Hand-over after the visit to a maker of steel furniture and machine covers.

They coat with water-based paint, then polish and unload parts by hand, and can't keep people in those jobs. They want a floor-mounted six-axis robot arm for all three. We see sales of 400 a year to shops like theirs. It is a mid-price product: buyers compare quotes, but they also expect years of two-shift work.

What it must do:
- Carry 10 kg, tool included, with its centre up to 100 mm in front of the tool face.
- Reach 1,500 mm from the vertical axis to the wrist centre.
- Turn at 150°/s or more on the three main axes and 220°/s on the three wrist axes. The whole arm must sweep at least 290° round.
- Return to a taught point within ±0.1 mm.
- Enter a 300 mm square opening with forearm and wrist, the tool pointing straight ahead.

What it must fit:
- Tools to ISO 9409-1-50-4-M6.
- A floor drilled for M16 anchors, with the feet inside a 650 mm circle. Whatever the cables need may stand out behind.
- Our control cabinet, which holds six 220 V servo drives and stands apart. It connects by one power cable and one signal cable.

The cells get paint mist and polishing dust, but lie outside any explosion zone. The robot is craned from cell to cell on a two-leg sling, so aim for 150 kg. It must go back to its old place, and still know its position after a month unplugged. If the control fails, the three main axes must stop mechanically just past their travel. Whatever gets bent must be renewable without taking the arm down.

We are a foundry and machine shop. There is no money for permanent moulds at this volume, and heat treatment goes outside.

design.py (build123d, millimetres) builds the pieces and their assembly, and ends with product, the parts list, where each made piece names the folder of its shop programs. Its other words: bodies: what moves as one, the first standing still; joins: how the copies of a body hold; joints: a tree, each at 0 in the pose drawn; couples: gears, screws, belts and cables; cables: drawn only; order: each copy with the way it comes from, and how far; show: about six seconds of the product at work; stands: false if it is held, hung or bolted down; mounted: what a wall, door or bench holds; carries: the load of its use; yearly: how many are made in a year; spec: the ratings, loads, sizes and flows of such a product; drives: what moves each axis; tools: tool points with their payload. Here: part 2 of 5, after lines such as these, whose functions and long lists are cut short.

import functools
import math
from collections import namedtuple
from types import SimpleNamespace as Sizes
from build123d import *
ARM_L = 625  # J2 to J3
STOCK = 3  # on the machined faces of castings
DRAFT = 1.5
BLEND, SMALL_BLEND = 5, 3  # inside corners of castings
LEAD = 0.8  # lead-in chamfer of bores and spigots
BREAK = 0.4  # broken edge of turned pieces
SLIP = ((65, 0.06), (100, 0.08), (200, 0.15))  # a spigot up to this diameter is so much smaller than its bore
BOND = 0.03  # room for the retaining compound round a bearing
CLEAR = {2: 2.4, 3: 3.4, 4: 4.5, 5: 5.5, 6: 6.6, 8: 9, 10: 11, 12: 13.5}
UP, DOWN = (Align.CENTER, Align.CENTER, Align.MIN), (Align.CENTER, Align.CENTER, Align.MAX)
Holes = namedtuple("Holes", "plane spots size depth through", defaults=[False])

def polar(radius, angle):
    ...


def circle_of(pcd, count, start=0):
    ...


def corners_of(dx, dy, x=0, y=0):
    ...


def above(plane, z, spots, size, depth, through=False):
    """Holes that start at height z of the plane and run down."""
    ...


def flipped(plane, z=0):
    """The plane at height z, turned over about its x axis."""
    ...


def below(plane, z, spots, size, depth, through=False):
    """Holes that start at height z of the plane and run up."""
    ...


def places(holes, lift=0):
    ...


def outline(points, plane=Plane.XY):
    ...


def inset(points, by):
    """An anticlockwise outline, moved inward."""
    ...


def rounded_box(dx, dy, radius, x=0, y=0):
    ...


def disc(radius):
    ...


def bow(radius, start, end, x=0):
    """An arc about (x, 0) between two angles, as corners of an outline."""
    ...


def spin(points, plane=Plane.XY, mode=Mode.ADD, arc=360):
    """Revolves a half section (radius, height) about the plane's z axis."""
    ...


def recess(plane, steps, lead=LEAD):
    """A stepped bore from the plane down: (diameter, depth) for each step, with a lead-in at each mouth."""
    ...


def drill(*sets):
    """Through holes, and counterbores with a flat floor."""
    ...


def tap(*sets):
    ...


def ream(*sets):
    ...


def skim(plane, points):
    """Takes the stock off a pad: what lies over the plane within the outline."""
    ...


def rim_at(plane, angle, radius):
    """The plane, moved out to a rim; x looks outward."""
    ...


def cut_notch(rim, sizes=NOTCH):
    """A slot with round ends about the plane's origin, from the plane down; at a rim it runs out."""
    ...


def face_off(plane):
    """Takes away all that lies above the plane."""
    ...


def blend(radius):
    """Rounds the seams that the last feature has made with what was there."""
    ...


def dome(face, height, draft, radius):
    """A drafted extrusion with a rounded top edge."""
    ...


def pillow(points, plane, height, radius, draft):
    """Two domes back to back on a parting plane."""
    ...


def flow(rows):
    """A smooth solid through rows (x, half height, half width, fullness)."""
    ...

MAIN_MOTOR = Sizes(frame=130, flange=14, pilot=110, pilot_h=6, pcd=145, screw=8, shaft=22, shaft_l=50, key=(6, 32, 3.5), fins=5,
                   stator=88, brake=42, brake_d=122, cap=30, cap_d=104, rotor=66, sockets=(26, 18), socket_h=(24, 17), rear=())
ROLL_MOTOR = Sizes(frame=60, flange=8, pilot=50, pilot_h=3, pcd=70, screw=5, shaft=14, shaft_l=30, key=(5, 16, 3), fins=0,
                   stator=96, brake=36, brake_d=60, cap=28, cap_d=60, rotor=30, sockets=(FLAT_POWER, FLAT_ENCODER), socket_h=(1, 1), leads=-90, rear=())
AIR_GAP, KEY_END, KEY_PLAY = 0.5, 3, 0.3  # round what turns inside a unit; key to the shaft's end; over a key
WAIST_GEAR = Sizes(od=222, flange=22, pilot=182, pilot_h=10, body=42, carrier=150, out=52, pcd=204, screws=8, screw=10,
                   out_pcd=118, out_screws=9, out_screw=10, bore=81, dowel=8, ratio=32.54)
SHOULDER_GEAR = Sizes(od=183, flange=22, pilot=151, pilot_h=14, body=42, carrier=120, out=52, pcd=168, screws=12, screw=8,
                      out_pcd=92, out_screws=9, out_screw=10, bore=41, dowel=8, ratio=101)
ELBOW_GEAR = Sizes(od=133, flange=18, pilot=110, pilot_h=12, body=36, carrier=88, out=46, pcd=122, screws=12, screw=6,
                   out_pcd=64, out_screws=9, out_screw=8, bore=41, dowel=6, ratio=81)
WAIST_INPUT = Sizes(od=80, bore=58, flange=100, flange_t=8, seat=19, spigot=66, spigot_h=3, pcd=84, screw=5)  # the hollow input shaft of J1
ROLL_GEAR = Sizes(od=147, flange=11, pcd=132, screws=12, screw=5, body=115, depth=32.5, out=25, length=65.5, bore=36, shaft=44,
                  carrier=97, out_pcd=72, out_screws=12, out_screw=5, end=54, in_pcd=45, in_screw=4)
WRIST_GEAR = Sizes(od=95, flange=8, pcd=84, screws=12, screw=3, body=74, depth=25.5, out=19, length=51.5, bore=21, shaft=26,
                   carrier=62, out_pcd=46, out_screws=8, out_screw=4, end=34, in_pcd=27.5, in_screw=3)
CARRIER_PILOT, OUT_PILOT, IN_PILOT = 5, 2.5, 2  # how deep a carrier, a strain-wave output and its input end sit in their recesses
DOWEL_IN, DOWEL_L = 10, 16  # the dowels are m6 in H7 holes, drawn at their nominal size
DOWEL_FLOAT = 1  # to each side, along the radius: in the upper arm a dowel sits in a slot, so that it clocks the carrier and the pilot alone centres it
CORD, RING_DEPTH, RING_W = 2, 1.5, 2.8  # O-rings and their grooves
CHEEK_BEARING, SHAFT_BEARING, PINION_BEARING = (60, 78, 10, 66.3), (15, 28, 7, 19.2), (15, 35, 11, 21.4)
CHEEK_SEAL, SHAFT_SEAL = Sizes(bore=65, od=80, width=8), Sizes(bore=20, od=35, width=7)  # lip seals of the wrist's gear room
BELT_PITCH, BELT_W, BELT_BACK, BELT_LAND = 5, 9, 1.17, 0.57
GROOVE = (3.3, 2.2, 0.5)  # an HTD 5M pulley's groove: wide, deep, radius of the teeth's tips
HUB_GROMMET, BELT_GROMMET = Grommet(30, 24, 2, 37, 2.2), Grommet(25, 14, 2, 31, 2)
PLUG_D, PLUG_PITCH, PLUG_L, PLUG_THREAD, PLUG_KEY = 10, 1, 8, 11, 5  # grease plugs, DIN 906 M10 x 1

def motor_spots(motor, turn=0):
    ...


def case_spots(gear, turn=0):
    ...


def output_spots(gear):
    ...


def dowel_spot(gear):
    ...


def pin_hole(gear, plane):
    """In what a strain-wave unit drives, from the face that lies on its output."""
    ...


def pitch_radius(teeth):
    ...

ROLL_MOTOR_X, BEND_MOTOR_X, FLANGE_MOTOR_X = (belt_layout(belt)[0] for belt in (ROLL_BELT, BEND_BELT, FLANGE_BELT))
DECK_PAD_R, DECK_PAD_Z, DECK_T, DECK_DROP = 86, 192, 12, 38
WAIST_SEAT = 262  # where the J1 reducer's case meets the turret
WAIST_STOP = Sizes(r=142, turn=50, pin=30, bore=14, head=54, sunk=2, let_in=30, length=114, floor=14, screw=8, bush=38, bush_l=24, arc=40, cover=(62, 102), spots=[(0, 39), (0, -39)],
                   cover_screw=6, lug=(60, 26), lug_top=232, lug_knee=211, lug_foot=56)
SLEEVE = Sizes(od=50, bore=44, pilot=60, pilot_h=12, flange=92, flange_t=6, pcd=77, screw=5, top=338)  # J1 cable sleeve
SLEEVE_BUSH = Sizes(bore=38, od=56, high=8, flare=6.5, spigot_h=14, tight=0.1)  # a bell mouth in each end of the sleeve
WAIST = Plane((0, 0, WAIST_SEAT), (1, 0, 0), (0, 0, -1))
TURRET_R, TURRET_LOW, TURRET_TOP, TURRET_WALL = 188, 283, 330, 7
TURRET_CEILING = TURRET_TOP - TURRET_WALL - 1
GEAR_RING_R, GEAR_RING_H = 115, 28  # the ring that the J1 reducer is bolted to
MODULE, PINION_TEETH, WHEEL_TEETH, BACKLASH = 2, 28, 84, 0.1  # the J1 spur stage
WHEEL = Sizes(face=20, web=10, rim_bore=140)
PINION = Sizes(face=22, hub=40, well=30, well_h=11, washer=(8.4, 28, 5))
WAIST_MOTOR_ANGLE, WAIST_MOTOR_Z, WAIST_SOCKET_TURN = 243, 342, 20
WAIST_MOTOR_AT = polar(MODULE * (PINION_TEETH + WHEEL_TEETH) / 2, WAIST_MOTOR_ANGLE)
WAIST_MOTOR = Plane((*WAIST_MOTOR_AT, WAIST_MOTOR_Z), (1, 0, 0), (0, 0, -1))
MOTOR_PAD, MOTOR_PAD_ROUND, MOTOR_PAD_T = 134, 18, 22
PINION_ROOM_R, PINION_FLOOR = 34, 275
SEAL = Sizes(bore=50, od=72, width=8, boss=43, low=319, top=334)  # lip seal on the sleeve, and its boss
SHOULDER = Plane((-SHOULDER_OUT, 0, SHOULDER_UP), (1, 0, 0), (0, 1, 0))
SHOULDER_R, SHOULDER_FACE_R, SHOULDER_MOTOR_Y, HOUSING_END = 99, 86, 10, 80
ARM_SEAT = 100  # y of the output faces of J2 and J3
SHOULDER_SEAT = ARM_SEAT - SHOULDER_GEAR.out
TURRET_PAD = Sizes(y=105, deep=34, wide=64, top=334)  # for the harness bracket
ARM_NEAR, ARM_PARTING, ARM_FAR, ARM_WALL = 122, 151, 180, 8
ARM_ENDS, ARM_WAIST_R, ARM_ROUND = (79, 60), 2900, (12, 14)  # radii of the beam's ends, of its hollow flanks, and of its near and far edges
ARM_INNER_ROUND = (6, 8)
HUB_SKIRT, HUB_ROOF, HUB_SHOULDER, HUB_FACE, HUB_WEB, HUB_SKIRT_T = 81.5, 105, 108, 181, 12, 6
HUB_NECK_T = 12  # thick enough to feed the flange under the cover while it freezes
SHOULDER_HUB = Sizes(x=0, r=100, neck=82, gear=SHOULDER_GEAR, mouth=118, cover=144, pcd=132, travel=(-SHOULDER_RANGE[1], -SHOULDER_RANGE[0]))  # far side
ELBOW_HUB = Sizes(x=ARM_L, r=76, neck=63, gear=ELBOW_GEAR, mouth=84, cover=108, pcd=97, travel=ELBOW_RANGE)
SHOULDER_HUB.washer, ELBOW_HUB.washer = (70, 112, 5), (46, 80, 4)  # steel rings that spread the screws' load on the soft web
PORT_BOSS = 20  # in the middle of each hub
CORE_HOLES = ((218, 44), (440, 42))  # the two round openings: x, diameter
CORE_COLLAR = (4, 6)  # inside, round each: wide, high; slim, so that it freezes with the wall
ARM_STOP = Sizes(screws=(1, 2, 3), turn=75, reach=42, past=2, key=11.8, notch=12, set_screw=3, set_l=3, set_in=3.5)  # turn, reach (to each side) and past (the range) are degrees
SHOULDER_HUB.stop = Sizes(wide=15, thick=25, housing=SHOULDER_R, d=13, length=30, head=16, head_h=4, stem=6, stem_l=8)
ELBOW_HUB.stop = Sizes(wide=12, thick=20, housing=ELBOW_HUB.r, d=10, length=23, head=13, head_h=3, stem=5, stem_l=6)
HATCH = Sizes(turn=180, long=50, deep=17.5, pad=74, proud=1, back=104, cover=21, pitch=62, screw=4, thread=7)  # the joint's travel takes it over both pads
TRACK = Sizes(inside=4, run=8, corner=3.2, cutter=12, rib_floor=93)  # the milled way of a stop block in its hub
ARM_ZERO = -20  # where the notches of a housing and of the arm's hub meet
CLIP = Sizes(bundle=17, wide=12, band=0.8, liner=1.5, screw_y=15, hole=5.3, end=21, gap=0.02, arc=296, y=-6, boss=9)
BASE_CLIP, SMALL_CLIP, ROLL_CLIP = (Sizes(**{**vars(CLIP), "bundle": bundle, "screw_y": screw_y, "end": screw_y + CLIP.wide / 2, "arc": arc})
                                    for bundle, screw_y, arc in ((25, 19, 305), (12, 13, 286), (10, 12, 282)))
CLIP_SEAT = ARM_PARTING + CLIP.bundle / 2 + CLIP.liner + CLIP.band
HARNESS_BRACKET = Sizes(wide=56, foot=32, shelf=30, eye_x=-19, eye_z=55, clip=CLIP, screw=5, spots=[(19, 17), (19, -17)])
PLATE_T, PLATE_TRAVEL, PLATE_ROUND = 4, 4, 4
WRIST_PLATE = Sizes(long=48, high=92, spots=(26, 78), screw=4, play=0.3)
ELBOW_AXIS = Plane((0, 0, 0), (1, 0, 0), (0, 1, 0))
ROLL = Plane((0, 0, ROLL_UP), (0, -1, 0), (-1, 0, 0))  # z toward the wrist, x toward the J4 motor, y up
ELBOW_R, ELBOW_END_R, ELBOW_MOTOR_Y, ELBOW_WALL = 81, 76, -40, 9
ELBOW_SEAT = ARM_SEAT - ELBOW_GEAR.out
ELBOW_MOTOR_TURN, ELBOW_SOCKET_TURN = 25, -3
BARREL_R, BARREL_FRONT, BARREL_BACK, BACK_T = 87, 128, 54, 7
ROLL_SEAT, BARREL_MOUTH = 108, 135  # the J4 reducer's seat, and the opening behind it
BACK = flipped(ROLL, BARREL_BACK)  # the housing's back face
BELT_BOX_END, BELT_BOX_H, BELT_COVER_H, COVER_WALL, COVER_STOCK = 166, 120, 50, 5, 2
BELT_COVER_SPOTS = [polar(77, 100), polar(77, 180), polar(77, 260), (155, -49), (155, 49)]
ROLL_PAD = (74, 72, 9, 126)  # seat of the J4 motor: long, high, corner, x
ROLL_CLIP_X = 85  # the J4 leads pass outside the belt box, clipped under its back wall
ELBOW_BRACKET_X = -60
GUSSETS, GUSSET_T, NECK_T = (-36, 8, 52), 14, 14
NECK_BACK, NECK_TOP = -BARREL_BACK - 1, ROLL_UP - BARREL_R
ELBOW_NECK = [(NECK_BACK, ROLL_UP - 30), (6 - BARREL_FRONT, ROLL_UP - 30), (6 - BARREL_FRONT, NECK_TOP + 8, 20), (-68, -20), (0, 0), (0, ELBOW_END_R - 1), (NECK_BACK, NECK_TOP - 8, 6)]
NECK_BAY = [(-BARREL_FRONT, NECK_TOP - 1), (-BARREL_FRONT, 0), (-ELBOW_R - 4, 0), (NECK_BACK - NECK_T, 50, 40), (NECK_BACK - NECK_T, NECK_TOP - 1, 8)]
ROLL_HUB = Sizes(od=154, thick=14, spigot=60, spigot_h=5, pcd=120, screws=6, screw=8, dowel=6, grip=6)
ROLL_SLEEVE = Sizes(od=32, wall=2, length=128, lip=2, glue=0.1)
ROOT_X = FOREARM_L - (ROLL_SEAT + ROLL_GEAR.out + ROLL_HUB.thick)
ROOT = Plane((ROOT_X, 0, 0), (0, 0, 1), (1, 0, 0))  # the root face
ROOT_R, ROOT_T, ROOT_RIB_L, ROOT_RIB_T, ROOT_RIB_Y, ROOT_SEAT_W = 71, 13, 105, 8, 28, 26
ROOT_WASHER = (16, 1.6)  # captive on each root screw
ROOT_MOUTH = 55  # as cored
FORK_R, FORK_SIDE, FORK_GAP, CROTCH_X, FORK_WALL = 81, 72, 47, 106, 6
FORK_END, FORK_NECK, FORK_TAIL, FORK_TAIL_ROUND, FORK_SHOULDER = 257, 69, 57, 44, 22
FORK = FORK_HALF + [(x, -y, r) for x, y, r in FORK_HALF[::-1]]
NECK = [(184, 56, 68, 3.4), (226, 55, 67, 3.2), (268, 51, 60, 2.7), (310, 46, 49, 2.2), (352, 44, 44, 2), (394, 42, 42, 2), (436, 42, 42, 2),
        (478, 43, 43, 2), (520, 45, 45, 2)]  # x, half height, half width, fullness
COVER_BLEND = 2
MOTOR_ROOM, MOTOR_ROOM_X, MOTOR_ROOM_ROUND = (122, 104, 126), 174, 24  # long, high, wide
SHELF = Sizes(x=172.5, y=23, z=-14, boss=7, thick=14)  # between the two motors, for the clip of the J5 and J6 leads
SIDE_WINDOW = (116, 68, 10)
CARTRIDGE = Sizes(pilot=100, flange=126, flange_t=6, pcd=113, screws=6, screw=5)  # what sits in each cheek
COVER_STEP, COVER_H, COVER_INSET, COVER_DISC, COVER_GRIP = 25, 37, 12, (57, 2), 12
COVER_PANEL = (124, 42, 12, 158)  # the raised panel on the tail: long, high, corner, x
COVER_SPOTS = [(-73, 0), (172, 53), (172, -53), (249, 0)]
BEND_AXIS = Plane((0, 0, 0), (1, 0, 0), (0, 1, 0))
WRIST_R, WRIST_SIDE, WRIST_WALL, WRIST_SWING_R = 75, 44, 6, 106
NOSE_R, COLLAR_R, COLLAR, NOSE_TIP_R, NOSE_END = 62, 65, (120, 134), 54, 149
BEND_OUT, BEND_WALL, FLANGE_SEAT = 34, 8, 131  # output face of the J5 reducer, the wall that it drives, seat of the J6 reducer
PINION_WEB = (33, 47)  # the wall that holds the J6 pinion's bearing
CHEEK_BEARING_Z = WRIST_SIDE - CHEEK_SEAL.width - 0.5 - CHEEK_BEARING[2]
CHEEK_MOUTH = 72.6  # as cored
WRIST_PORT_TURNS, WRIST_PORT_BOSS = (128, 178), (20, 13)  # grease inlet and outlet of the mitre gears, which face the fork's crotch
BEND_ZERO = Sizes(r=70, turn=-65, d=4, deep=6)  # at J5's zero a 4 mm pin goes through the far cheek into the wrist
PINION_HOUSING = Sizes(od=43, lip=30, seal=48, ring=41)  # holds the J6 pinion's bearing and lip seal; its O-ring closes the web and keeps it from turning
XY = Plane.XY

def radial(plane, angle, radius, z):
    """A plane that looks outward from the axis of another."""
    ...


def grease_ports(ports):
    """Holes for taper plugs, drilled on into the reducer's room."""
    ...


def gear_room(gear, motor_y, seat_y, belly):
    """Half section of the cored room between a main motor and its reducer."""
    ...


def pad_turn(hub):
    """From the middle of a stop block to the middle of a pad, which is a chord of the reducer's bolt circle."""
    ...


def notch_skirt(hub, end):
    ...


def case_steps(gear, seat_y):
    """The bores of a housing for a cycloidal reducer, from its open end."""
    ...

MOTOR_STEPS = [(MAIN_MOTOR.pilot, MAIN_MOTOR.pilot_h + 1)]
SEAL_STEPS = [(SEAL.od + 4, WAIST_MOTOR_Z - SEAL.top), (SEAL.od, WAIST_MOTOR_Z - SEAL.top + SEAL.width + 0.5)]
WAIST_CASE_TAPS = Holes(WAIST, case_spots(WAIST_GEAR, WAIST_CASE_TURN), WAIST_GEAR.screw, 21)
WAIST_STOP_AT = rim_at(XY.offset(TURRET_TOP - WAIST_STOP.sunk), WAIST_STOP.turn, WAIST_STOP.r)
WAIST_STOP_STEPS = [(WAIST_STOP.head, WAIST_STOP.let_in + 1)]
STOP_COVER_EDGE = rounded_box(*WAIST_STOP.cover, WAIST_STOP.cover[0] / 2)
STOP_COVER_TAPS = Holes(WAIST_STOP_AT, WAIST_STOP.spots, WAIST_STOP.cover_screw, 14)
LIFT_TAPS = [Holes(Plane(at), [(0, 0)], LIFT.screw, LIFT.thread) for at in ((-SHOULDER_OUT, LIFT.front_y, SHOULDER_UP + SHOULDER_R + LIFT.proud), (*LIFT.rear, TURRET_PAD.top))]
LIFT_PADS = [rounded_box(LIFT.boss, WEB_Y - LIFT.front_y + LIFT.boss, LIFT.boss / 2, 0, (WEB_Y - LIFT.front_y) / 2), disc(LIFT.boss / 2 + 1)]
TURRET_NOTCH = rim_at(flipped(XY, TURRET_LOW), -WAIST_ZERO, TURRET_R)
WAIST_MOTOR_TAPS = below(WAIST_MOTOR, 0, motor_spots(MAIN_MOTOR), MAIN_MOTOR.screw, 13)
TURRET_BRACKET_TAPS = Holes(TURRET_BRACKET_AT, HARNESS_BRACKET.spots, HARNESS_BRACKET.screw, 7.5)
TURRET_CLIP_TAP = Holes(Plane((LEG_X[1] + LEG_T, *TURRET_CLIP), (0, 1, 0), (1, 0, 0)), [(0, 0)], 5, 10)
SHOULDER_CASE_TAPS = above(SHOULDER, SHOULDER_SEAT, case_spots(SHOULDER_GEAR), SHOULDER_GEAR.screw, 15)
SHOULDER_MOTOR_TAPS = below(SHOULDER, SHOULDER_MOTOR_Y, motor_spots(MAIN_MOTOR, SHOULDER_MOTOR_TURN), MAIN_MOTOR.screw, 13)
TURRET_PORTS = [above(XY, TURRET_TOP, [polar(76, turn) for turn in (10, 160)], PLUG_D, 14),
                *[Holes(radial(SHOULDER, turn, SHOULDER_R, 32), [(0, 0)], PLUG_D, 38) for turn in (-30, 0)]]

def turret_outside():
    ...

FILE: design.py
@functools.cache
def turret_room():
    ring, hole, pilot = WAIST_GEAR.pilot / 2, SLEEVE.pilot / 2, MAIN_MOTOR.pilot / 2 - STOCK
    wide, land, seat = GEAR_RING_R - TURRET_WALL - 1, WAIST_SEAT + WAIST_GEAR.pilot_h + 1, WAIST_MOTOR_Z - SEAL_STEPS[1][1] + STOCK
    with BuildPart() as room:
        spin([(0, WAIST_SEAT - STOCK), (ring - STOCK, WAIST_SEAT - STOCK), (ring - STOCK, land), (ring + 1, land + 2), (ring + 1, WAIST_SEAT + GEAR_RING_H, 4),
              (wide, WAIST_SEAT + GEAR_RING_H + 8, 4), (wide, TURRET_CEILING, 4), (SEAL.boss + 4, TURRET_CEILING), (SEAL.boss, SEAL.low), (hole, SEAL.low),
              (hole, seat), (SEAL.od / 2 - STOCK, seat), (SEAL.od / 2 - STOCK, SEAL.top + STOCK), (0, SEAL.top + STOCK)])
        spin([(0, PINION_FLOOR), (PINION_ROOM_R, PINION_FLOOR, 4), (PINION_ROOM_R, TURRET_TOP - 2, 4), (pilot, TURRET_TOP + 1, 3), (pilot, WAIST_MOTOR_Z + STOCK),
              (0, WAIST_MOTOR_Z + STOCK)], Plane((*WAIST_MOTOR_AT, 0)))
        spin(gear_room(SHOULDER_GEAR, SHOULDER_MOTOR_Y, SHOULDER_SEAT, [(63, SHOULDER_MOTOR_Y + 12, 3), (63, SHOULDER_SEAT - 19)]), SHOULDER)
    return room.part


@functools.cache
def make_turret():
    with BuildPart() as turret:
        add(turret_outside())
        add(turret_room(), mode=Mode.SUBTRACT)
        face_off(WAIST)
        recess(WAIST, [(WAIST_GEAR.pilot, WAIST_GEAR.pilot_h + 3)])
        skim(flipped(WAIST_MOTOR), rounded_box(MOTOR_PAD + 2, MOTOR_PAD + 2, MOTOR_PAD_ROUND))
        recess(flipped(WAIST_MOTOR), MOTOR_STEPS)
        recess(XY.offset(WAIST_MOTOR_Z), SEAL_STEPS)
        skim(WAIST_STOP_AT, inset(STOP_COVER_EDGE, -1))
        recess(WAIST_STOP_AT, WAIST_STOP_STEPS)
        for taps, points in zip(LIFT_TAPS, LIFT_PADS):
            skim(taps.plane, inset(points, -1))
        cut_notch(TURRET_NOTCH)
        skim(XY.offset(TURRET_PAD.top), rounded_box(TURRET_PAD.wide + 2, TURRET_PAD.deep + 2, 2, 0, TURRET_PAD.y))
        skim(flipped(SHOULDER, SHOULDER_MOTOR_Y), disc(SHOULDER_FACE_R + 2))
        recess(flipped(SHOULDER, SHOULDER_MOTOR_Y), MOTOR_STEPS)
        skim(SHOULDER.offset(HOUSING_END), disc(SHOULDER_R + 2))
        recess(SHOULDER.offset(HOUSING_END), case_steps(SHOULDER_GEAR, SHOULDER_SEAT))
        notch_skirt(SHOULDER_HUB, SHOULDER.offset(HOUSING_END))
        tap(WAIST_CASE_TAPS, STOP_COVER_TAPS, *LIFT_TAPS, WAIST_MOTOR_TAPS, TURRET_BRACKET_TAPS, TURRET_CLIP_TAP, SHOULDER_CASE_TAPS, SHOULDER_MOTOR_TAPS)
        grease_ports(TURRET_PORTS)
    return turret.part


def arm_outline(by, z):
    """Two round ends joined by hollow flanks, moved inward by so much."""
    (r0, r1), r = ARM_ENDS, ARM_WAIST_R
    x = ((r + r0) ** 2 - (r + r1) ** 2 + ARM_L ** 2) / (2 * ARM_L)
    centre = Vector(x, math.sqrt((r + r0) ** 2 - x * x))
    a, b = centre.normalized() * (r0 - by), Vector(ARM_L, 0) + (centre - Vector(ARM_L, 0)).normalized() * (r1 - by)
    waist = centre - Vector(0, r + by)
    under = lambda p: Vector(p.X, -p.Y)
    arcs = [(a, Vector(by - r0, 0), under(a)), (under(a), under(waist), under(b)), (under(b), Vector(ARM_L + r1 - by, 0), b), (b, waist, a)]
    return XY.offset(z) * Face(Wire([Edge.make_three_point_arc(*arc) for arc in arcs]))


def arm_beam(by):
    face, (near, far) = arm_outline(by, ARM_PARTING), ARM_INNER_ROUND if by else ARM_ROUND
    return dome(face, ARM_FAR - ARM_PARTING - by, 2, far) + dome(-face, ARM_PARTING - ARM_NEAR - by, 2, near)


def rib_ends(hub):
    """Where the middles of the two pads lie, seen from the arm, when they meet its rib."""
    middle, clear = ARM_STOP.turn + 90, pad_turn(hub) + ARM_STOP.past
    return middle + hub.travel[1] + clear, middle + hub.travel[0] - clear + 360


def stop_rib(hub):
    """Fills the arc that the block leaves free, with stock on its underside, its inside and its ends."""
    (first, last), inner, low, top = rib_ends(hub), hub.rib_r - STOCK, HUB_SKIRT - STOCK, HUB_ROOF + 1
    with BuildPart() as rib:
        spin([(inner, low), (hub.r - 3, low), (hub.r - 3, top), (inner - 0.7, top)], hub.plane.rotated((0, 0, first)), arc=last - first)
        with Locations(*[rim_at(hub.plane, turn, 0) for turn in (first, last)]):
            Box(2 * hub.r, hub.stop.length - 2 * STOCK, 2 * ARM_FAR, mode=Mode.SUBTRACT)
    return rib.part


def stop_track(hub):
    """Seen from the reducer: the room that the block sweeps. Its ends are the rib's faces, and stand square to the pads."""
    (first, last), half = rib_ends(hub), hub.stop.length / 2

    def side(r, start, end, way):
        lean = math.degrees(math.asin((half - TRACK.run) / r))
        reach = (r - polar(half, lean)[1]) / polar(1, lean)[0]
        a, b = (Vector(reach, v).rotate(Axis.Z, turn) for v, turn in ((-way * half, start), (way * half, end)))
        return [(a.X, a.Y, TRACK.corner), *bow(r, start - way * lean, end + way * lean), (b.X, b.Y, TRACK.corner)]

    return side(hub.r - HUB_SKIRT_T, -first, 360 - last, 1) + side(hub.rib_r - TRACK.inside, 360 - last, -first, -1)


def hatch_pad(hub):
    """The flat on the skirt, as cast. Its bevels are deeper than the stock, so that the finished face has no square edge"""
    wall, face, half = hub.r - HUB_SKIRT_T / 2, hub.r + HATCH.proud, HATCH.pad / 2 + 1
    root = math.sqrt(wall ** 2 - half ** 2) - face
    back, bevel = hub.hatch.offset(HUB_SKIRT - HATCH.back), STOCK + BREAK
    with BuildPart() as pad:
        extrude(outline([(STOCK, half, -bevel), (root, half), (wall - face, 0), (root, -half), (STOCK, -half, -bevel)], back), amount=HATCH.back - HUB_SKIRT + STOCK, taper=DRAFT)
        face_off(Plane(back.offset(BREAK).origin, z_dir=back.x_dir - back.z_dir))
    return pad.part


HATCH_WINDOW = rounded_box(40, HATCH.long, TRACK.cutter / 2 + 0.5)
HATCH_FLAT = rounded_box(TRACK.cutter + 2, HATCH.pad + 2 * TRACK.cutter, TRACK.cutter / 2 + 0.5, TRACK.cutter / 2 + 1)
HUBS = (SHOULDER_HUB, ELBOW_HUB)
for hub in HUBS:
    hub.plane = Plane((hub.x, 0, 0))
    hub.holes = above(hub.plane, ARM_SEAT + HUB_WEB, output_spots(hub.gear), CLEAR[hub.gear.out_screw], HUB_WEB, True)
    hub.dowel = flipped(hub.plane, ARM_SEAT).shift_origin((hub.x + dowel_spot(hub.gear)[0][0], 0, ARM_SEAT))
    hub.slot = Sizes(wide=hub.gear.dowel, deep=DOWEL_L - DOWEL_IN + 1, long=hub.gear.dowel / 2 + DOWEL_FLOAT)
    hub.cover_taps = above(hub.plane, HUB_FACE, circle_of(hub.pcd, 4, 45), 4, 14, True)
    hub.rim, hub.rib_r = flipped(hub.plane, HUB_SKIRT), hub.gear.pilot / 2 + 1
    hub.notch = rim_at(hub.rim, -ARM_ZERO - 90, hub.r)
    hub.hatch = rim_at(hub.rim, HATCH.turn, hub.r + HATCH.proud)
    hub.hatch_taps = Holes(Plane(hub.hatch.offset((HUB_SKIRT - HATCH.back) / 2).origin, hub.hatch.y_dir, hub.hatch.x_dir), circle_of(HATCH.pitch, 2), HATCH.screw, HATCH.thread)
    hub.port = above(hub.plane, ARM_SEAT + HUB_WEB + STOCK, [(0, 0)], PLUG_D, HUB_WEB + 2 * STOCK + 1)  # grease inlet
CLIP_TAPS = below(XY, CLIP_SEAT, [(x, CLIP.y + CLIP.screw_y) for x, d in CORE_HOLES], 5, 10)


@functools.cache
def upper_arm_outside():
    with BuildPart() as arm:
        add(arm_beam(0))
        for hub in HUBS:
            rim, roof, seat = HUB_SKIRT - STOCK, HUB_ROOF - STOCK, hub.gear.carrier / 2 - STOCK
            boss, skirt = hub.rib_r - TRACK.inside + STOCK, hub.r - HUB_SKIRT_T - STOCK
            spin([(0, ARM_SEAT - STOCK), (seat, ARM_SEAT - STOCK), (seat + 0.5, ARM_SEAT - CARRIER_PILOT), (boss, ARM_SEAT - CARRIER_PILOT), (boss + 0.3, roof, 3),
                  (skirt - 0.7, roof, 3), (skirt, rim), (hub.r - 0.7, rim), (hub.r, HUB_SHOULDER, 8), (hub.neck, HUB_SHOULDER + 18, 20), (hub.neck, ARM_PARTING),
                  (hub.neck - 1, HUB_FACE + STOCK, 9), (0, HUB_FACE + STOCK)], hub.plane)
            blend(BLEND)
            add(stop_rib(hub))
            add(hatch_pad(hub))
    return arm.part


@functools.cache
def upper_arm_room():
    floor = ARM_SEAT + HUB_WEB
    with BuildPart() as room:
        add(arm_beam(ARM_WALL))
        for hub in HUBS:
            mouth, wall = hub.mouth / 2, hub.neck - HUB_NECK_T
            spin([(0, floor + STOCK), (wall + 2, floor + STOCK, 6), (wall, ARM_PARTING + 9, 4), (mouth, ARM_FAR - 12),
                  (mouth, HUB_FACE + STOCK), (0, HUB_FACE + STOCK)], hub.plane)
        for x, d in CORE_HOLES:
            with Locations((x, 0, ARM_NEAR)):
                Cone(d / 2 + CORE_COLLAR[0] + 2, d / 2 + CORE_COLLAR[0], ARM_WALL + CORE_COLLAR[1], align=UP, mode=Mode.SUBTRACT)
                Cylinder(d / 2, 2 * ARM_WALL, align=UP)
        with Locations(*places(CLIP_TAPS, 2)):
            Cone(CLIP.boss + 1, CLIP.boss - 1, ARM_FAR - CLIP_SEAT, align=DOWN, mode=Mode.SUBTRACT)
    return room.part


@functools.cache
def make_upper_arm():
    with BuildPart() as arm:
        add(upper_arm_outside())
        add(upper_arm_room(), mode=Mode.SUBTRACT)
        face_off(XY.offset(HUB_FACE))
        face_off(flipped(XY, HUB_SKIRT))
        for hub in HUBS:
            recess(flipped(hub.plane, ARM_SEAT - CARRIER_PILOT), [(hub.gear.carrier, CARRIER_PILOT)])
            skim(hub.plane.offset(ARM_SEAT + HUB_WEB), disc(hub.mouth / 2 - 0.5))
            with Locations(hub.plane.offset(ARM_SEAT - STOCK)):
                Cylinder(PORT_BOSS / 2, HUB_WEB + 2 * STOCK, align=UP)
            extrude(outline(stop_track(hub), hub.rim), amount=HUB_SKIRT - HUB_ROOF, mode=Mode.SUBTRACT)
            recess(hub.rim, [(2 * hub.rib_r, TRACK.rib_floor - HUB_SKIRT)])
            extrude(outline(HATCH_WINDOW, hub.hatch), amount=-HATCH.deep, mode=Mode.SUBTRACT)
            extrude(outline(HATCH_FLAT, hub.hatch), amount=HUB_SKIRT - HUB_ROOF, mode=Mode.SUBTRACT)
            grease_ports([hub.port])
            cut_notch(hub.notch)
            cut_notch(hub.dowel, hub.slot)
            drill(hub.holes)
            tap(hub.cover_taps, hub.hatch_taps)
        for place in places(CLIP_TAPS):
            skim(Plane(place), disc(CLIP.boss))
        tap(CLIP_TAPS)
    return arm.part


def belt_box(by=0):
    """Outline of the elbow's back wall and of its cover, seen along J4."""
    with BuildSketch() as box:
        Circle(BARREL_R - by)
        with Locations(((BELT_BOX_END - by) / 2, 0)):
            RectangleRounded(BELT_BOX_END - by, BELT_BOX_H - 2 * by, 10 - by)
        fillet([v for v in box.vertices() if abs(math.hypot(v.X, v.Y) - BARREL_R + by) < 0.01 and abs(v.Y) > 1], 6 + by)
    return box.sketch.face()


ELBOW_CASE_TAPS = above(ELBOW_AXIS, ELBOW_SEAT, case_spots(ELBOW_GEAR), ELBOW_GEAR.screw, 14)
ELBOW_MOTOR_TAPS = below(ELBOW_AXIS, ELBOW_MOTOR_Y, motor_spots(MAIN_MOTOR, ELBOW_MOTOR_TURN), MAIN_MOTOR.screw, 18)
ROLL_CASE_TAPS = above(ROLL, ROLL_SEAT, case_spots(ROLL_GEAR), ROLL_GEAR.screw, 10.5)
ROLL_STEPS = [(ROLL_GEAR.od + 3, BARREL_FRONT - ROLL_SEAT), (ROLL_GEAR.body, BARREL_FRONT - ROLL_SEAT + 20)]
ROLL_MOTOR_SLOTS = [((ROLL_MOTOR_X, 0), ROLL_MOTOR.pilot + 1)] + [((ROLL_MOTOR_X + x, y), CLEAR[ROLL_MOTOR.screw]) for x, y in motor_spots(ROLL_MOTOR)]
BELT_COVER_TAPS = [Holes(BACK, BELT_COVER_SPOTS[:3], 5, 10.5), Holes(BACK, BELT_COVER_SPOTS[3:], 5, BACK_T + STOCK, True)]
ROLL_ZERO = 180  # where the notches of barrel and roll hub meet
BARREL_NOTCH = rim_at(ROLL.offset(BARREL_FRONT), ROLL_ZERO, (BARREL_R + ROLL_GEAR.od / 2) / 2)
ROLL_CLIP_TAP = Holes(Plane(BACK.from_local_coords((ROLL_CLIP_X, BELT_BOX_H / 2, -(BACK_T + STOCK) / 2)), BACK.x_dir, BACK.y_dir), [(ROLL_CLIP.screw_y, 0)], 5, 10)
ELBOW_PORTS = [Holes(radial(ELBOW_AXIS, turn, ELBOW_R - 0.5, 8), [(0, 0)], PLUG_D, 17) for turn in (-30, 0)]


@functools.cache
def elbow_outside():
    near, back, front = ELBOW_MOTOR_Y - STOCK, BARREL_BACK - STOCK, BARREL_FRONT + STOCK
    with BuildPart() as elbow:
        spin([(0, near), (ELBOW_R - 1, near), (ELBOW_R, 0), (ELBOW_END_R, HOUSING_END + STOCK), (0, HOUSING_END + STOCK)], ELBOW_AXIS)
        spin([(0, back + 5), (BARREL_R - 0.5, back + 5), (BARREL_R - 0.5, front, 6), (0, front)], ROLL)
        extrude(ROLL.offset(back) * belt_box(), amount=BACK_T + 2 * STOCK)
        with BuildPart():
            extrude(outline(ELBOW_NECK, Plane.XZ.offset(-GUSSETS[0])), amount=GUSSETS[-1] + GUSSET_T - GUSSETS[0], dir=(0, 1, 0))
            for near_y, far_y in zip(GUSSETS, GUSSETS[1:]):
                add(pillow(NECK_BAY, Plane.XZ.offset(-(near_y + GUSSET_T + far_y) / 2), (far_y - near_y - GUSSET_T) / 2, BLEND, 0), mode=Mode.SUBTRACT)
        fillet(edges(Select.NEW).filter_by(lambda e: abs(e.center().Y - GUSSETS[0]) < 0.01 and e.center().Z < NECK_TOP), SMALL_BLEND)
    return elbow.part


@functools.cache
def elbow_room():
    back, front, bore, skirt = BARREL_BACK - STOCK, BARREL_FRONT + STOCK, ROLL_GEAR.body / 2 - STOCK, ROLL_GEAR.od / 2 + 1.5 - STOCK
    belly, barrel = ELBOW_R - ELBOW_WALL - 3, BARREL_R - ELBOW_WALL
    with BuildPart() as room:
        spin(gear_room(ELBOW_GEAR, ELBOW_MOTOR_Y, ELBOW_SEAT, [(belly - 6, ELBOW_MOTOR_Y + 12, 3), (belly - 6, ELBOW_MOTOR_Y + 24), (belly, ELBOW_MOTOR_Y + 28, 4),
                                                              (belly, ELBOW_SEAT - 24, 4)]), ELBOW_AXIS)
        spin([(0, back), (BARREL_MOUTH / 2, back), (BARREL_MOUTH / 2, BARREL_BACK + 16), (barrel, BARREL_BACK + 20, 4), (barrel, ROLL_SEAT - 20, 4), (bore, ROLL_SEAT - 17),
              (bore, ROLL_SEAT + STOCK), (skirt, ROLL_SEAT + STOCK), (skirt, front), (0, front)], ROLL)
    return room.part


@functools.cache
def make_elbow_housing():
    with BuildPart() as elbow:
        add(elbow_outside())
        add(elbow_room(), mode=Mode.SUBTRACT)
        skim(flipped(ELBOW_AXIS, ELBOW_MOTOR_Y), disc(ELBOW_R + 1))
        recess(flipped(ELBOW_AXIS, ELBOW_MOTOR_Y), MOTOR_STEPS)
        skim(ELBOW_AXIS.offset(HOUSING_END), disc(ELBOW_R))
        recess(ELBOW_AXIS.offset(HOUSING_END), case_steps(ELBOW_GEAR, ELBOW_SEAT))
        notch_skirt(ELBOW_HUB, ELBOW_AXIS.offset(HOUSING_END))
        face_off(ROLL.offset(BARREL_FRONT))
        recess(ROLL.offset(BARREL_FRONT), ROLL_STEPS)
        cut_notch(BARREL_NOTCH)
        extrude(BACK * belt_box(-1), amount=STOCK + 1, mode=Mode.SUBTRACT)
        skim(ROLL.offset(BARREL_BACK + BACK_T), rounded_box(*ROLL_PAD))
        with BuildSketch(BACK):  # the motor slides to tighten the belt
            for spot, wide in ROLL_MOTOR_SLOTS:
                with Locations(spot):
                    SlotCenterToCenter(PLATE_TRAVEL, wide)
        extrude(amount=-BACK_T, mode=Mode.SUBTRACT)
        tap(ELBOW_CASE_TAPS, ELBOW_MOTOR_TAPS, ROLL_CASE_TAPS, ROLL_CLIP_TAP, *BELT_COVER_TAPS)
        grease_ports(ELBOW_PORTS)
    return elbow.part


BELT_COVER_HOLES = above(XY, BELT_COVER_H, BELT_COVER_SPOTS, CLEAR[5], BELT_COVER_H, True)
BELT_COVER_SEATS = above(XY, BELT_COVER_H, BELT_COVER_SPOTS, 10, 14)
GROMMET_HOLES = above(XY, BELT_COVER_H, [(0, 0)], BELT_GROMMET.hole, BELT_GROMMET.panel, True)
GROMMET_SEATS = below(XY, BELT_COVER_H - COVER_WALL, GROMMET_HOLES.spots, BELT_GROMMET.od + 2, COVER_WALL - BELT_GROMMET.panel)
ELBOW_BRACKET_AT = Plane((ELBOW_BRACKET_X, 0, BELT_COVER_H))
ELBOW_BRACKET_TAPS = Holes(ELBOW_BRACKET_AT, HARNESS_BRACKET.spots, HARNESS_BRACKET.screw, COVER_WALL + 5, True)


@functools.cache
def belt_cover_outside():
    return dome(XY.offset(-COVER_STOCK) * belt_box(), BELT_COVER_H + COVER_STOCK, DRAFT, 5)


@functools.cache
def belt_cover_room():
    with BuildPart() as room:
        add(dome(XY.offset(-COVER_STOCK) * belt_box(COVER_WALL), BELT_COVER_H + COVER_STOCK - COVER_WALL, DRAFT, 3))
        with Locations(*[(x, y, -COVER_STOCK) for x, y in BELT_COVER_SPOTS]):
            Cone(7.5, 9, BELT_COVER_H, align=UP, mode=Mode.SUBTRACT)
        with Locations(*places(ELBOW_BRACKET_TAPS)):
            Cylinder(6, ELBOW_BRACKET_TAPS.depth, align=DOWN, mode=Mode.SUBTRACT)
    return room.part


@functools.cache
def make_belt_cover():
    with BuildPart() as cover:
        add(belt_cover_outside())
        add(belt_cover_room(), mode=Mode.SUBTRACT)
        face_off(flipped(XY))
        drill(BELT_COVER_SEATS, GROMMET_SEATS)
        drill(BELT_COVER_HOLES, GROMMET_HOLES)
        tap(ELBOW_BRACKET_TAPS)
    return cover.part


SIDES = (XY, flipped(XY))  # the far side drives J5, the near side J6
SIDE_MOTORS = (BEND_MOTOR_X, FLANGE_MOTOR_X)
CARTRIDGE_SPOTS = circle_of(CARTRIDGE.pcd, CARTRIDGE.screws, 30)
CARTRIDGE_TAPS = [above(side, FORK_SIDE, CARTRIDGE_SPOTS, CARTRIDGE.screw, 11.5) for side in SIDES]
PLATE_TAPS = [above(side, FORK_SIDE, corners_of(*WRIST_PLATE.spots, x), 4, 14, True) for side, x in zip(SIDES, SIDE_MOTORS)]
COVER_TAPS = [above(side, FORK_SIDE, COVER_SPOTS, 4, 9.5) for side in SIDES]
ROOT_HOLES = Holes(ROOT, circle_of(ROLL_HUB.pcd, ROLL_HUB.screws), CLEAR[ROLL_HUB.screw], ROOT_T, True)
ROOT_DOWEL = Holes(ROOT, [polar(ROLL_HUB.pcd / 2, 90)], ROLL_HUB.dowel, DOWEL_L - DOWEL_IN + 1)
SHELF_TAP = above(XY, SHELF.z, [(SHELF.x, SHELF.y)], 5, 10)
CHEEK_PIN_HOLE = above(XY, FORK_SIDE, [polar(BEND_ZERO.r, BEND_ZERO.turn - 90)], BEND_ZERO.d, FORK_SIDE - FORK_GAP + 1)
ROOT_SEATS = [(y, math.sqrt(ROLL_HUB.pcd ** 2 / 4 - y * y) - ROOT_WASHER[0] / 2 - 1) for y in sorted({round(y, 3) for x, y in ROOT_HOLES.spots})]  # across; where the cutter ends
ROOT_CUTTER = 8


def root_seat(y):
    """Outline of a milled seat for a screw's head, on the back of the root flange."""
    return rounded_box(ROOT_CUTTER + 1, ROOT_SEAT_W, ROOT_CUTTER / 2 + 0.4, ROOT_X - ROOT_T - ROOT_CUTTER / 2 - 0.5, y)

@functools.cache
def forearm_outside():
    back = ROOT_X - ROOT_T - STOCK
    with BuildPart() as forearm:
        side = outline(inset(FORK, -1.6))
        for face in (side, -side):
            extrude(face, amount=FORK_SIDE + STOCK, taper=1.2)
        extrude(outline(rounded_box(2 * CROTCH_X + 40, 2 * FORK_GAP, 10, -20), Plane.XZ), amount=FORK_R + 5, both=True, mode=Mode.SUBTRACT)
        add(flow(NECK))
        spin([(0, -ROOT_T - STOCK - 1), (40, -ROOT_T - STOCK - 1), (ROOT_R, -ROOT_T - STOCK + 1.5, 1.5), (ROOT_R, STOCK), (0, STOCK)], ROOT)
        blend(SMALL_BLEND)
        ribs, side_ribs = [], []
        for way in (1, -1):  # six ribs flare from the neck to the root flange
            rib = lambda low, high: [(back - ROOT_RIB_L, way * low), (back + 4, way * low), (back + 4, way * high), (back - 3, way * high), (back - 42, way * (low + 11), 120)]
            ribs += [outline(rib(39, ROOT_R - 3), XY.offset(-ROOT_RIB_T / 2))]
            side_ribs += [outline(rib(25, ROOT_R - 10), Plane.XZ.offset(y + ROOT_RIB_T / 2)) for y in (ROOT_RIB_Y, -ROOT_RIB_Y)]
        extrude(ribs, amount=ROOT_RIB_T, dir=(0, 0, 1))
        extrude(side_ribs, amount=ROOT_RIB_T, dir=(0, 1, 0))
    return forearm.part


@functools.cache
def forearm_room():
    with BuildPart() as room:
        with Locations((MOTOR_ROOM_X, 0, 0)):
            Box(*MOTOR_ROOM)
        fillet(room.edges().filter_by(Axis.X), 20)
        plan = [(x, y, MOTOR_ROOM_ROUND if x > MOTOR_ROOM_X else BLEND) for x, y in corners_of(MOTOR_ROOM[0], MOTOR_ROOM[1] + 1, MOTOR_ROOM_X)]
        extrude(outline(plan), amount=FORK_SIDE, both=True, mode=Mode.INTERSECT)  # it follows the round of the fork's tail
        add(flow([(x, y - FORK_WALL - 1, z - FORK_WALL - 2 * (n > 3), n) for x, y, z, n in NECK[:-1]] + [(NECK[-1][0], 26, 26, 2)]))
        with Locations(ROOT.offset(STOCK)):
            Cylinder(ROOT_MOUTH / 2, 24, align=DOWN)
        extrude(outline(rounded_box(*SIDE_WINDOW, MOTOR_ROOM_X)), amount=FORK_SIDE + STOCK, both=True)
        Cylinder(CARTRIDGE.pilot / 2 - STOCK, 2 * (FORK_SIDE + STOCK))
        shelf = rounded_box(2 * SHELF.boss, FORK_TAIL, SHELF.boss - 1, SHELF.x, SHELF.y - SHELF.boss + FORK_TAIL / 2)
        extrude(outline(shelf, XY.offset(SHELF.z)), amount=-SHELF.thick, mode=Mode.SUBTRACT)
    return room.part


@functools.cache
def make_forearm():
    with BuildPart() as forearm:
        add(forearm_outside())
        add(forearm_room(), mode=Mode.SUBTRACT)
        face_off(ROOT)
        recess(ROOT, [(ROLL_HUB.spigot, ROLL_HUB.spigot_h + 2)])
        for side in SIDES:
            face_off(side.offset(FORK_SIDE))
            recess(side.offset(FORK_SIDE), [(CARTRIDGE.pilot, FORK_SIDE)])
        extrude([outline(root_seat(y), side.offset(floor)) for side in SIDES for y, floor in ROOT_SEATS], amount=ROOT_R, mode=Mode.SUBTRACT)
        drill(ROOT_HOLES)
        ream(ROOT_DOWEL, CHEEK_PIN_HOLE)
        tap(*CARTRIDGE_TAPS, *PLATE_TAPS, *COVER_TAPS, SHELF_TAP)
    return forearm.part


COVER_HOLES = above(XY, COVER_GRIP, COVER_SPOTS, CLEAR[4], COVER_GRIP, True)
COVER_SEATS = above(XY, COVER_H, COVER_SPOTS, 9, COVER_H - COVER_GRIP)


@functools.cache
def wrist_cover_outside():
    with BuildPart() as cover:
        add(dome(outline(FORK, XY.offset(-COVER_STOCK)), COVER_STEP + COVER_STOCK, 3, 7))
        add(dome(outline(inset(FORK, COVER_INSET - 2), XY.offset(COVER_STEP - 4)), COVER_H - COVER_STEP + 4, 20, 6))
        blend(COVER_BLEND)
        spin([(0, COVER_H - 1), (COVER_DISC[0] + 3, COVER_H - 1), (COVER_DISC[0] - 2, COVER_H + COVER_DISC[1], 5), (0, COVER_H + COVER_DISC[1])])
        add(dome(outline(rounded_box(*COVER_PANEL), XY.offset(COVER_H - 1)), COVER_DISC[1] + 1, 30, 1.5))
    return cover.part


@functools.cache
def wrist_cover_room():
    with BuildPart() as room:
        add(dome(outline(inset(FORK, COVER_WALL), XY.offset(-COVER_STOCK)), COVER_STEP + COVER_STOCK - COVER_WALL, 3, 3))
        add(dome(outline(inset(FORK, COVER_INSET + 3), XY.offset(COVER_STEP - COVER_WALL - 2)), COVER_H - COVER_STEP + 2, 20, 3))
        spin([(0, COVER_H - COVER_WALL - 1), (COVER_DISC[0], COVER_H - COVER_WALL - 1), (COVER_DISC[0] - 5, COVER_H - COVER_WALL + COVER_DISC[1]), (0, COVER_H - COVER_WALL + COVER_DISC[1])])
        add(dome(outline(inset(rounded_box(*COVER_PANEL), 2), XY.offset(COVER_H - COVER_WALL - 1)), COVER_DISC[1] + 1, 30, 1.5))
        with Locations(*[(x, y, -COVER_STOCK) for x, y in COVER_SPOTS]):
            Cone(7.5, 9.5, COVER_H, align=UP, mode=Mode.SUBTRACT)
    return room.part


@functools.cache
def make_wrist_cover():
    with BuildPart() as cover:
        add(wrist_cover_outside())
        add(wrist_cover_room(), mode=Mode.SUBTRACT)
        face_off(flipped(XY))
        drill(COVER_SEATS)
        drill(COVER_HOLES)
    return cover.part


BEND_OUT_HOLES = below(BEND_AXIS, BEND_OUT - BEND_WALL, output_spots(WRIST_GEAR), CLEAR[WRIST_GEAR.out_screw], BEND_WALL, True)
FLANGE_CASE_TAPS = above(XY, FLANGE_SEAT, case_spots(WRIST_GEAR), WRIST_GEAR.screw, 7)
BEND_RECESS = WRIST_SIDE - 4.5  # floor of the cast recess round the J5 reducer's flange
BEND_STEPS = [(WRIST_GEAR.body + 4, BEND_RECESS - BEND_OUT - OUT_PILOT), (WRIST_GEAR.carrier, BEND_RECESS - BEND_OUT), (WRIST_GEAR.shaft + 2, BEND_RECESS - BEND_OUT + 2)]
NOSE_STEPS = [(WRIST_GEAR.od + 2, NOSE_END - FLANGE_SEAT), (WRIST_GEAR.body, NOSE_END - FLANGE_SEAT + 17)]
CHEEK_STEPS = [(CHEEK_SEAL.od, CHEEK_SEAL.width), (CHEEK_BEARING[1] + BOND, WRIST_SIDE - CHEEK_BEARING_Z)]
PINION_STEPS = [(PINION_HOUSING.od, PINION_WEB[1] - PINION_WEB[0] + 1)]
BEND_INNER_R, FLANGE_ZERO = 29, 90
BEND_PIN_HOLE = pin_hole(WRIST_GEAR, BEND_AXIS.offset(BEND_OUT))
WRIST_PIN_HOLE = above(BEND_AXIS, WRIST_SIDE, [polar(BEND_ZERO.r, BEND_ZERO.turn)], BEND_ZERO.d, BEND_ZERO.deep)
NOSE_NOTCH = rim_at(XY.offset(NOSE_END), FLANGE_ZERO, NOSE_TIP_R)
WRIST_PORTS = [Holes(radial(BEND_AXIS, turn, WRIST_R, 0), [(0, 0)], PLUG_D, WRIST_PORT_BOSS[1] + 1) for turn in WRIST_PORT_TURNS]


@functools.cache
def wrist_outside():
    with BuildPart() as wrist:
        spin([(0, 0), (WRIST_SIDE - 4, 0), (NOSE_R, 50, 30), (NOSE_R, COLLAR[0] - 2), (COLLAR_R, COLLAR[0], 1.5), (COLLAR_R, COLLAR[1], 2), (NOSE_TIP_R + 0.5, COLLAR[1] + 2, 2),
              (NOSE_TIP_R, NOSE_END + STOCK), (0, NOSE_END + STOCK)])
        for side in (BEND_AXIS, flipped(BEND_AXIS)):  # room to swing between the cheeks
            spin([(0, WRIST_SIDE), (WRIST_SWING_R, WRIST_SIDE, 4), (WRIST_SWING_R + 8, COLLAR_R + 5), (0, COLLAR_R + 5)], side, Mode.SUBTRACT)
        spin([(0, -WRIST_SIDE), (WRIST_R, -WRIST_SIDE, 6), (WRIST_R, WRIST_SIDE, 6), (0, WRIST_SIDE)], BEND_AXIS)
    return wrist.part


@functools.cache
def wrist_room():
    inner, bore, skirt = WRIST_R - WRIST_WALL, WRIST_GEAR.body / 2 - STOCK, WRIST_GEAR.od / 2 + 1 - STOCK
    way, pad, seat = PINION_HOUSING.od / 2 - STOCK, BEND_OUT - BEND_WALL - STOCK, CHEEK_MOUTH / 2
    hub = CHEEK_BEARING_Z - 3
    with BuildPart() as room:
        spin([(0, -hub), (seat + 9, -hub, 3), (seat + 12, -32, 3), (inner, -32, 6), (inner, 30, 6), (BEND_INNER_R + 8, 30, 3), (BEND_INNER_R - 3, pad), (0, pad)], BEND_AXIS)
        face_off(XY.offset(PINION_WEB[0]))
        for port in WRIST_PORTS:
            spin([(0, 0), (WRIST_PORT_BOSS[0] / 2 + 1, 0), (WRIST_PORT_BOSS[0] / 2, -WRIST_PORT_BOSS[1], 2), (0, -WRIST_PORT_BOSS[1])], port.plane, Mode.SUBTRACT)
        with BuildPart():  # in the nose
            spin([(0, PINION_WEB[1]), (NOSE_R - 14, PINION_WEB[1], 4), (NOSE_R - WRIST_WALL - 1, PINION_WEB[1] + 20, 10), (NOSE_R - WRIST_WALL - 1, FLANGE_SEAT - 16, 5),
                  (0, FLANGE_SEAT - 16)])
            Box(2 * NOSE_R, 2 * (BEND_OUT - 2), 2 * NOSE_END, mode=Mode.INTERSECT)
        spin([(0, PINION_WEB[0] - 2), (way, PINION_WEB[0] - 2), (way, FLANGE_SEAT - 40), (bore + 5, FLANGE_SEAT - 34), (bore + 5, FLANGE_SEAT - 17), (bore, FLANGE_SEAT - 14),
              (bore, FLANGE_SEAT + STOCK), (skirt, FLANGE_SEAT + STOCK), (skirt, NOSE_END + STOCK), (0, NOSE_END + STOCK)])
        spin([(0, -WRIST_SIDE), (seat, -WRIST_SIDE), (seat, -hub), (0, -hub)], BEND_AXIS)
        spin([(0, BEND_OUT + 2), (BEND_INNER_R - 3, BEND_OUT + 2), (BEND_INNER_R, BEND_RECESS), (50, BEND_RECESS), (51, WRIST_SIDE), (0, WRIST_SIDE)], BEND_AXIS)
    return room.part


@functools.cache
def make_wrist_body():
    with BuildPart() as wrist:
        add(wrist_outside())
        add(wrist_room(), mode=Mode.SUBTRACT)
        face_off(XY.offset(NOSE_END))
        recess(XY.offset(NOSE_END), NOSE_STEPS)
        recess(XY.offset(PINION_WEB[1]), PINION_STEPS)
        recess(BEND_AXIS.offset(BEND_RECESS), BEND_STEPS)
        recess(flipped(BEND_AXIS, -WRIST_SIDE), CHEEK_STEPS)
        skim(BEND_OUT_HOLES.plane, disc(BEND_INNER_R))
        cut_notch(NOSE_NOTCH)
        drill(BEND_OUT_HOLES)
        ream(BEND_PIN_HOLE, WRIST_PIN_HOLE)
        tap(FLANGE_CASE_TAPS)
        grease_ports(WRIST_PORTS)
    return wrist.part


# ---- Turned pieces. A section is a list of (radius, height), with a chamfer (negative) or a round at a corner. ----
def half_tooth(teeth, module, radius, backlash):
    """Half the angle that an involute tooth of 20 degrees fills at a radius."""
    pitch, pressure, involute = module * teeth / 2, math.radians(20), lambda a: math.tan(a) - a
    return math.degrees((math.pi * module / 2 - backlash) / (2 * pitch) + involute(pressure) - involute(math.acos(min(1, pitch * math.cos(pressure) / radius))))


def tip_radius(teeth):
    return MODULE * (teeth / 2 + 1)


def cut_teeth(teeth, plane, face):
    """Spur teeth; the first stands on the x axis."""
    root, tip = MODULE * (teeth / 2 - 1.25), tip_radius(teeth) + 0.2
    radii = (root + 0.3 * MODULE, MODULE * teeth / 2, tip)
    flank = [Vector(polar(r, 180 / teeth - half_tooth(teeth, MODULE, r, BACKLASH))) for r in radii]
    other = [Vector(p.X, -p.Y) for p in flank]
    gap = Face(Wire([Edge.make_three_point_arc(*flank), Edge.make_line(flank[-1], other[-1]), Edge.make_three_point_arc(*other[::-1]),
                     Edge.make_three_point_arc(other[0], (root, 0), flank[0])]))
    extrude([plane.rotated((0, 0, (360 * k + 180) / teeth)) * gap for k in range(teeth)], amount=face, dir=plane.z_dir, mode=Mode.SUBTRACT)


def cut_keyway(bore, key, low, high):
    """A hub's keyway, on the +x side."""
    with Locations((0, 0, low)):
        Box(keyway_reach(bore, key), key[0], high - low, align=(Align.MIN, Align.CENTER, Align.MIN), mode=Mode.SUBTRACT)


def keyway_reach(bore, key):
    return bore / 2 - key[2] + key[0] + KEY_PLAY


def key_seat(shaft, key, end):
    """The floor of the keyway near a shaft's end; x runs along the shaft."""
    return Plane((shaft / 2 - key[2], 0, end - math.copysign(KEY_END + key[1] / 2, end)), (0, 0, 1), (1, 0, 0))


def cut_key_seat(seat, key):
    extrude(outline(rounded_box(key[1], key[0], key[0] / 2), seat), amount=key[0], mode=Mode.SUBTRACT)


def spigot(d, play=0):
    return (d - (play or next(slip for size, slip in SLIP if d <= size))) / 2


SLEEVE_TOP = SLEEVE.top - DECK_PAD_Z
SLEEVE_GROOVE = (SLEEVE.pilot / 2 - RING_DEPTH, (SLEEVE.pilot_h - RING_W) / 2, (SLEEVE.pilot_h + RING_W) / 2)  # floor, from, to
SLEEVE_SECTION = [(SLEEVE.bore / 2, -SLEEVE.flange_t, -2 * LEAD), (SLEEVE.flange / 2, -SLEEVE.flange_t, -BREAK), (SLEEVE.flange / 2, 0, -BREAK), (spigot(SLEEVE.pilot), 0),
                  (spigot(SLEEVE.pilot), SLEEVE.pilot_h, -LEAD), (SLEEVE.od / 2, SLEEVE.pilot_h), (SLEEVE.od / 2, SLEEVE_TOP - 3), (SLEEVE.od / 2 - 1.2, SLEEVE_TOP),
                  (SLEEVE.bore / 2, SLEEVE_TOP, -LEAD)]
SLEEVE_HOLES = below(XY, -SLEEVE.flange_t, circle_of(SLEEVE.pcd, 4, 45), CLEAR[SLEEVE.screw], SLEEVE.flange_t, True)


def groove(floor, low, high, mouth):
    spin([(floor, low), (mouth, low), (mouth, high), (floor, high)], mode=Mode.SUBTRACT)


def make_waist_sleeve():
    """Bolted under the base's deck, and keeps the cables out of the J1 grease."""
    with BuildPart() as sleeve:
        spin(SLEEVE_SECTION)
        groove(*SLEEVE_GROOVE, SLEEVE.pilot / 2)
        drill(SLEEVE_HOLES)
    return sleeve.part


BUSH_SPIGOT = (SLEEVE.bore + SLEEVE_BUSH.tight) / 2
BUSH_SECTION = [(SLEEVE_BUSH.bore / 2, -SLEEVE_BUSH.spigot_h, 1.5), (BUSH_SPIGOT, -SLEEVE_BUSH.spigot_h, -LEAD), (BUSH_SPIGOT, 0), (SLEEVE_BUSH.od / 2, 0, -BREAK),
                (SLEEVE_BUSH.od / 2, SLEEVE_BUSH.high, 2), (SLEEVE_BUSH.bore / 2, SLEEVE_BUSH.high, SLEEVE_BUSH.flare)]


def make_sleeve_bush():
    """The twisting leads slide on its rounded mouth, and never touch the sleeve's rim."""
    with BuildPart() as bush:
        spin(BUSH_SECTION)
    return bush.part


STOP_PIN_SECTION = [(0, 0), (spigot(WAIST_STOP.head), 0, -LEAD), (spigot(WAIST_STOP.head), -WAIST_STOP.let_in, -LEAD), (spigot(WAIST_STOP.pin), -WAIST_STOP.let_in, SMALL_BLEND),
                    (spigot(WAIST_STOP.pin), -WAIST_STOP.length, -LEAD), (WAIST_STOP.bore / 2, -WAIST_STOP.length), (WAIST_STOP.bore / 2, -WAIST_STOP.floor), (0, -WAIST_STOP.floor)]
STOP_PIN_TAP = Holes(XY, [(0, 0)], WAIST_STOP.screw, WAIST_STOP.floor, True)


def make_waist_stop_sleeve():
    """The head's seat in the turret takes the blow; the screw only hangs the pin from its cover."""
    with BuildPart() as pin:
        spin(STOP_PIN_SECTION)
        tap(STOP_PIN_TAP)
    return pin.part


def pad_section(stop):
    """A stem for the block, the shank that is upset, and a head that spreads the load on the arm's rib."""
    neck = stop.length - stop.head_h
    return [(0, -stop.stem_l), (spigot(stop.stem), -stop.stem_l, -BREAK), (spigot(stop.stem), 0), (stop.d / 2, 0), (stop.d / 2, neck, 0.5), (stop.head / 2, neck, -BREAK),
            (stop.head / 2, stop.length), (0, stop.length)]


def stop_pad(hub):
    with BuildPart() as pad:
        spin(pad_section(hub.stop))
    return pad.part


def make_stop_pad():
    return stop_pad(SHOULDER_HUB)


def make_elbow_stop_pad():
    return stop_pad(ELBOW_HUB)


WHEEL_SECTION = [(WAIST_INPUT.spigot / 2, 0, -LEAD), (tip_radius(WHEEL_TEETH), 0), (tip_radius(WHEEL_TEETH), WHEEL.face), (WHEEL.rim_bore / 2, WHEEL.face, -LEAD),
                 (WHEEL.rim_bore / 2, WHEEL.web, 2), (WAIST_INPUT.spigot / 2, WHEEL.web, -LEAD)]
WHEEL_HOLES = above(XY, WHEEL.web, circle_of(WAIST_INPUT.pcd, 6), CLEAR[WAIST_INPUT.screw], WHEEL.web, True)


def make_waist_wheel():
    with BuildPart() as wheel:
        spin(WHEEL_SECTION)
        drill(WHEEL_HOLES)
        cut_teeth(WHEEL_TEETH, XY, WHEEL.face)
    return wheel.part


def shoulder_of(motor):
    """Where a hub stops on a motor's shaft."""
    return motor.pilot_h + 1


PINION_FROM, PINION_FLOOR_Z = shoulder_of(MAIN_MOTOR), MAIN_MOTOR.shaft_l + 1
PINION_END = PINION_FLOOR_Z + PINION.well_h
PINION_SECTION = [(MAIN_MOTOR.shaft / 2, PINION_FROM, -BREAK), (PINION.hub / 2, PINION_FROM, -LEAD), (PINION.hub / 2, PINION_END - PINION.face, 1),
                  (tip_radius(PINION_TEETH), PINION_END - PINION.face), (tip_radius(PINION_TEETH), PINION_END), (PINION.well / 2, PINION_END, -BREAK),
                  (PINION.well / 2, PINION_FLOOR_Z, 0.5), (MAIN_MOTOR.shaft / 2, PINION_FLOOR_Z)]


def make_waist_pinion():
    with BuildPart() as pinion:
        spin(PINION_SECTION)
        cut_keyway(MAIN_MOTOR.shaft, MAIN_MOTOR.key, PINION_FROM, PINION_FLOOR_Z)  # DIN 6885
        cut_teeth(PINION_TEETH, XY.offset(PINION_END - PINION.face), PINION.face)
    return pinion.part


def shaft_relief(gear):
    """The corner of the room for a strain-wave unit's shaft, which stands proud of the output face."""
    return gear.shaft / 2 + 1, 2


ROLL_HUB_BORE, ROLL_HUB_TOP = ROLL_SLEEVE.od + ROLL_SLEEVE.glue, ROLL_HUB.thick + ROLL_HUB.spigot_h
ROLL_HUB_SECTION = [(ROLL_HUB_BORE / 2, shaft_relief(ROLL_GEAR)[1], -BREAK), shaft_relief(ROLL_GEAR), (shaft_relief(ROLL_GEAR)[0], 0, -BREAK), (ROLL_GEAR.carrier / 2, 0),
                    (ROLL_GEAR.carrier / 2, -OUT_PILOT, -BREAK), (ROLL_HUB.od / 2, -OUT_PILOT, -LEAD), (ROLL_HUB.od / 2, ROLL_HUB.thick, -3), (spigot(ROLL_HUB.spigot), ROLL_HUB.thick),
                    (spigot(ROLL_HUB.spigot), ROLL_HUB_TOP, -LEAD), (ROLL_HUB_BORE / 2, ROLL_HUB_TOP, -LEAD)]
ROLL_HUB_SEATS = above(XY, ROLL_HUB.thick, output_spots(ROLL_GEAR), 9.5, ROLL_HUB.thick - ROLL_HUB.grip)
ROLL_HUB_HOLES = above(XY, ROLL_HUB.grip, output_spots(ROLL_GEAR), CLEAR[ROLL_GEAR.out_screw], ROLL_HUB.grip, True)
ROLL_HUB_TAPS = above(XY, ROLL_HUB.thick, ROOT_HOLES.spots, ROLL_HUB.screw, ROLL_HUB.thick + OUT_PILOT, True)
ROLL_HUB_DOWEL = above(XY, ROLL_HUB.thick, ROOT_DOWEL.spots, ROLL_HUB.dowel, DOWEL_IN)
ROLL_PIN_HOLE = pin_hole(ROLL_GEAR, flipped(XY))
HUB_NOTCH = rim_at(flipped(XY, -OUT_PILOT), ROLL_ZERO, ROLL_HUB.od / 2)


def make_roll_hub():
    with BuildPart() as hub:
        spin(ROLL_HUB_SECTION)
        drill(ROLL_HUB_SEATS, ROLL_HUB_HOLES)
        tap(ROLL_HUB_TAPS)
        ream(ROLL_HUB_DOWEL, ROLL_PIN_HOLE)
        cut_notch(HUB_NOTCH)
    return hub.part


ROLL_SLEEVE_SECTION = [(*corner, -BREAK) for corner in corners_of(ROLL_SLEEVE.wall, ROLL_SLEEVE.length, (ROLL_SLEEVE.od - ROLL_SLEEVE.wall) / 2, -ROLL_SLEEVE.length / 2)]


def make_roll_sleeve():
    """Turns with the forearm, and keeps the cables off the spinning bore of the J4 reducer."""
    with BuildPart() as sleeve:
        spin(ROLL_SLEEVE_SECTION)
    return sleeve.part


def pulley_radius(teeth):
    return pitch_radius(teeth) - BELT_LAND


def belt_groove(teeth):
    """One groove of an HTD pulley, on the x axis: its round floor runs into the rounds of the two tips."""
    tip, hollow, rounding = pulley_radius(teeth), GROOVE[0] / 2, GROOVE[2]
    floor = tip - GROOVE[1]
    inner, outer, between = floor + hollow, tip - rounding, hollow + rounding  # the rounds' centres, from the axis and from each other
    land = math.acos((inner ** 2 + outer ** 2 - between ** 2) / (2 * inner * outer))
    flank = math.acos((inner ** 2 + between ** 2 - outer ** 2) / (2 * inner * between))
    corner = Vector(tip, -rounding * math.tan((flank + land) / 2)).rotate(Axis.Z, math.degrees(land))
    half = [*(polar(r, math.degrees(land)) for r in (tip + 2, tip)), (corner.X, corner.Y, rounding), (floor, hollow * math.tan(flank / 2), hollow)]
    return half + [(x, -y, *r) for x, y, *r in half[::-1]]
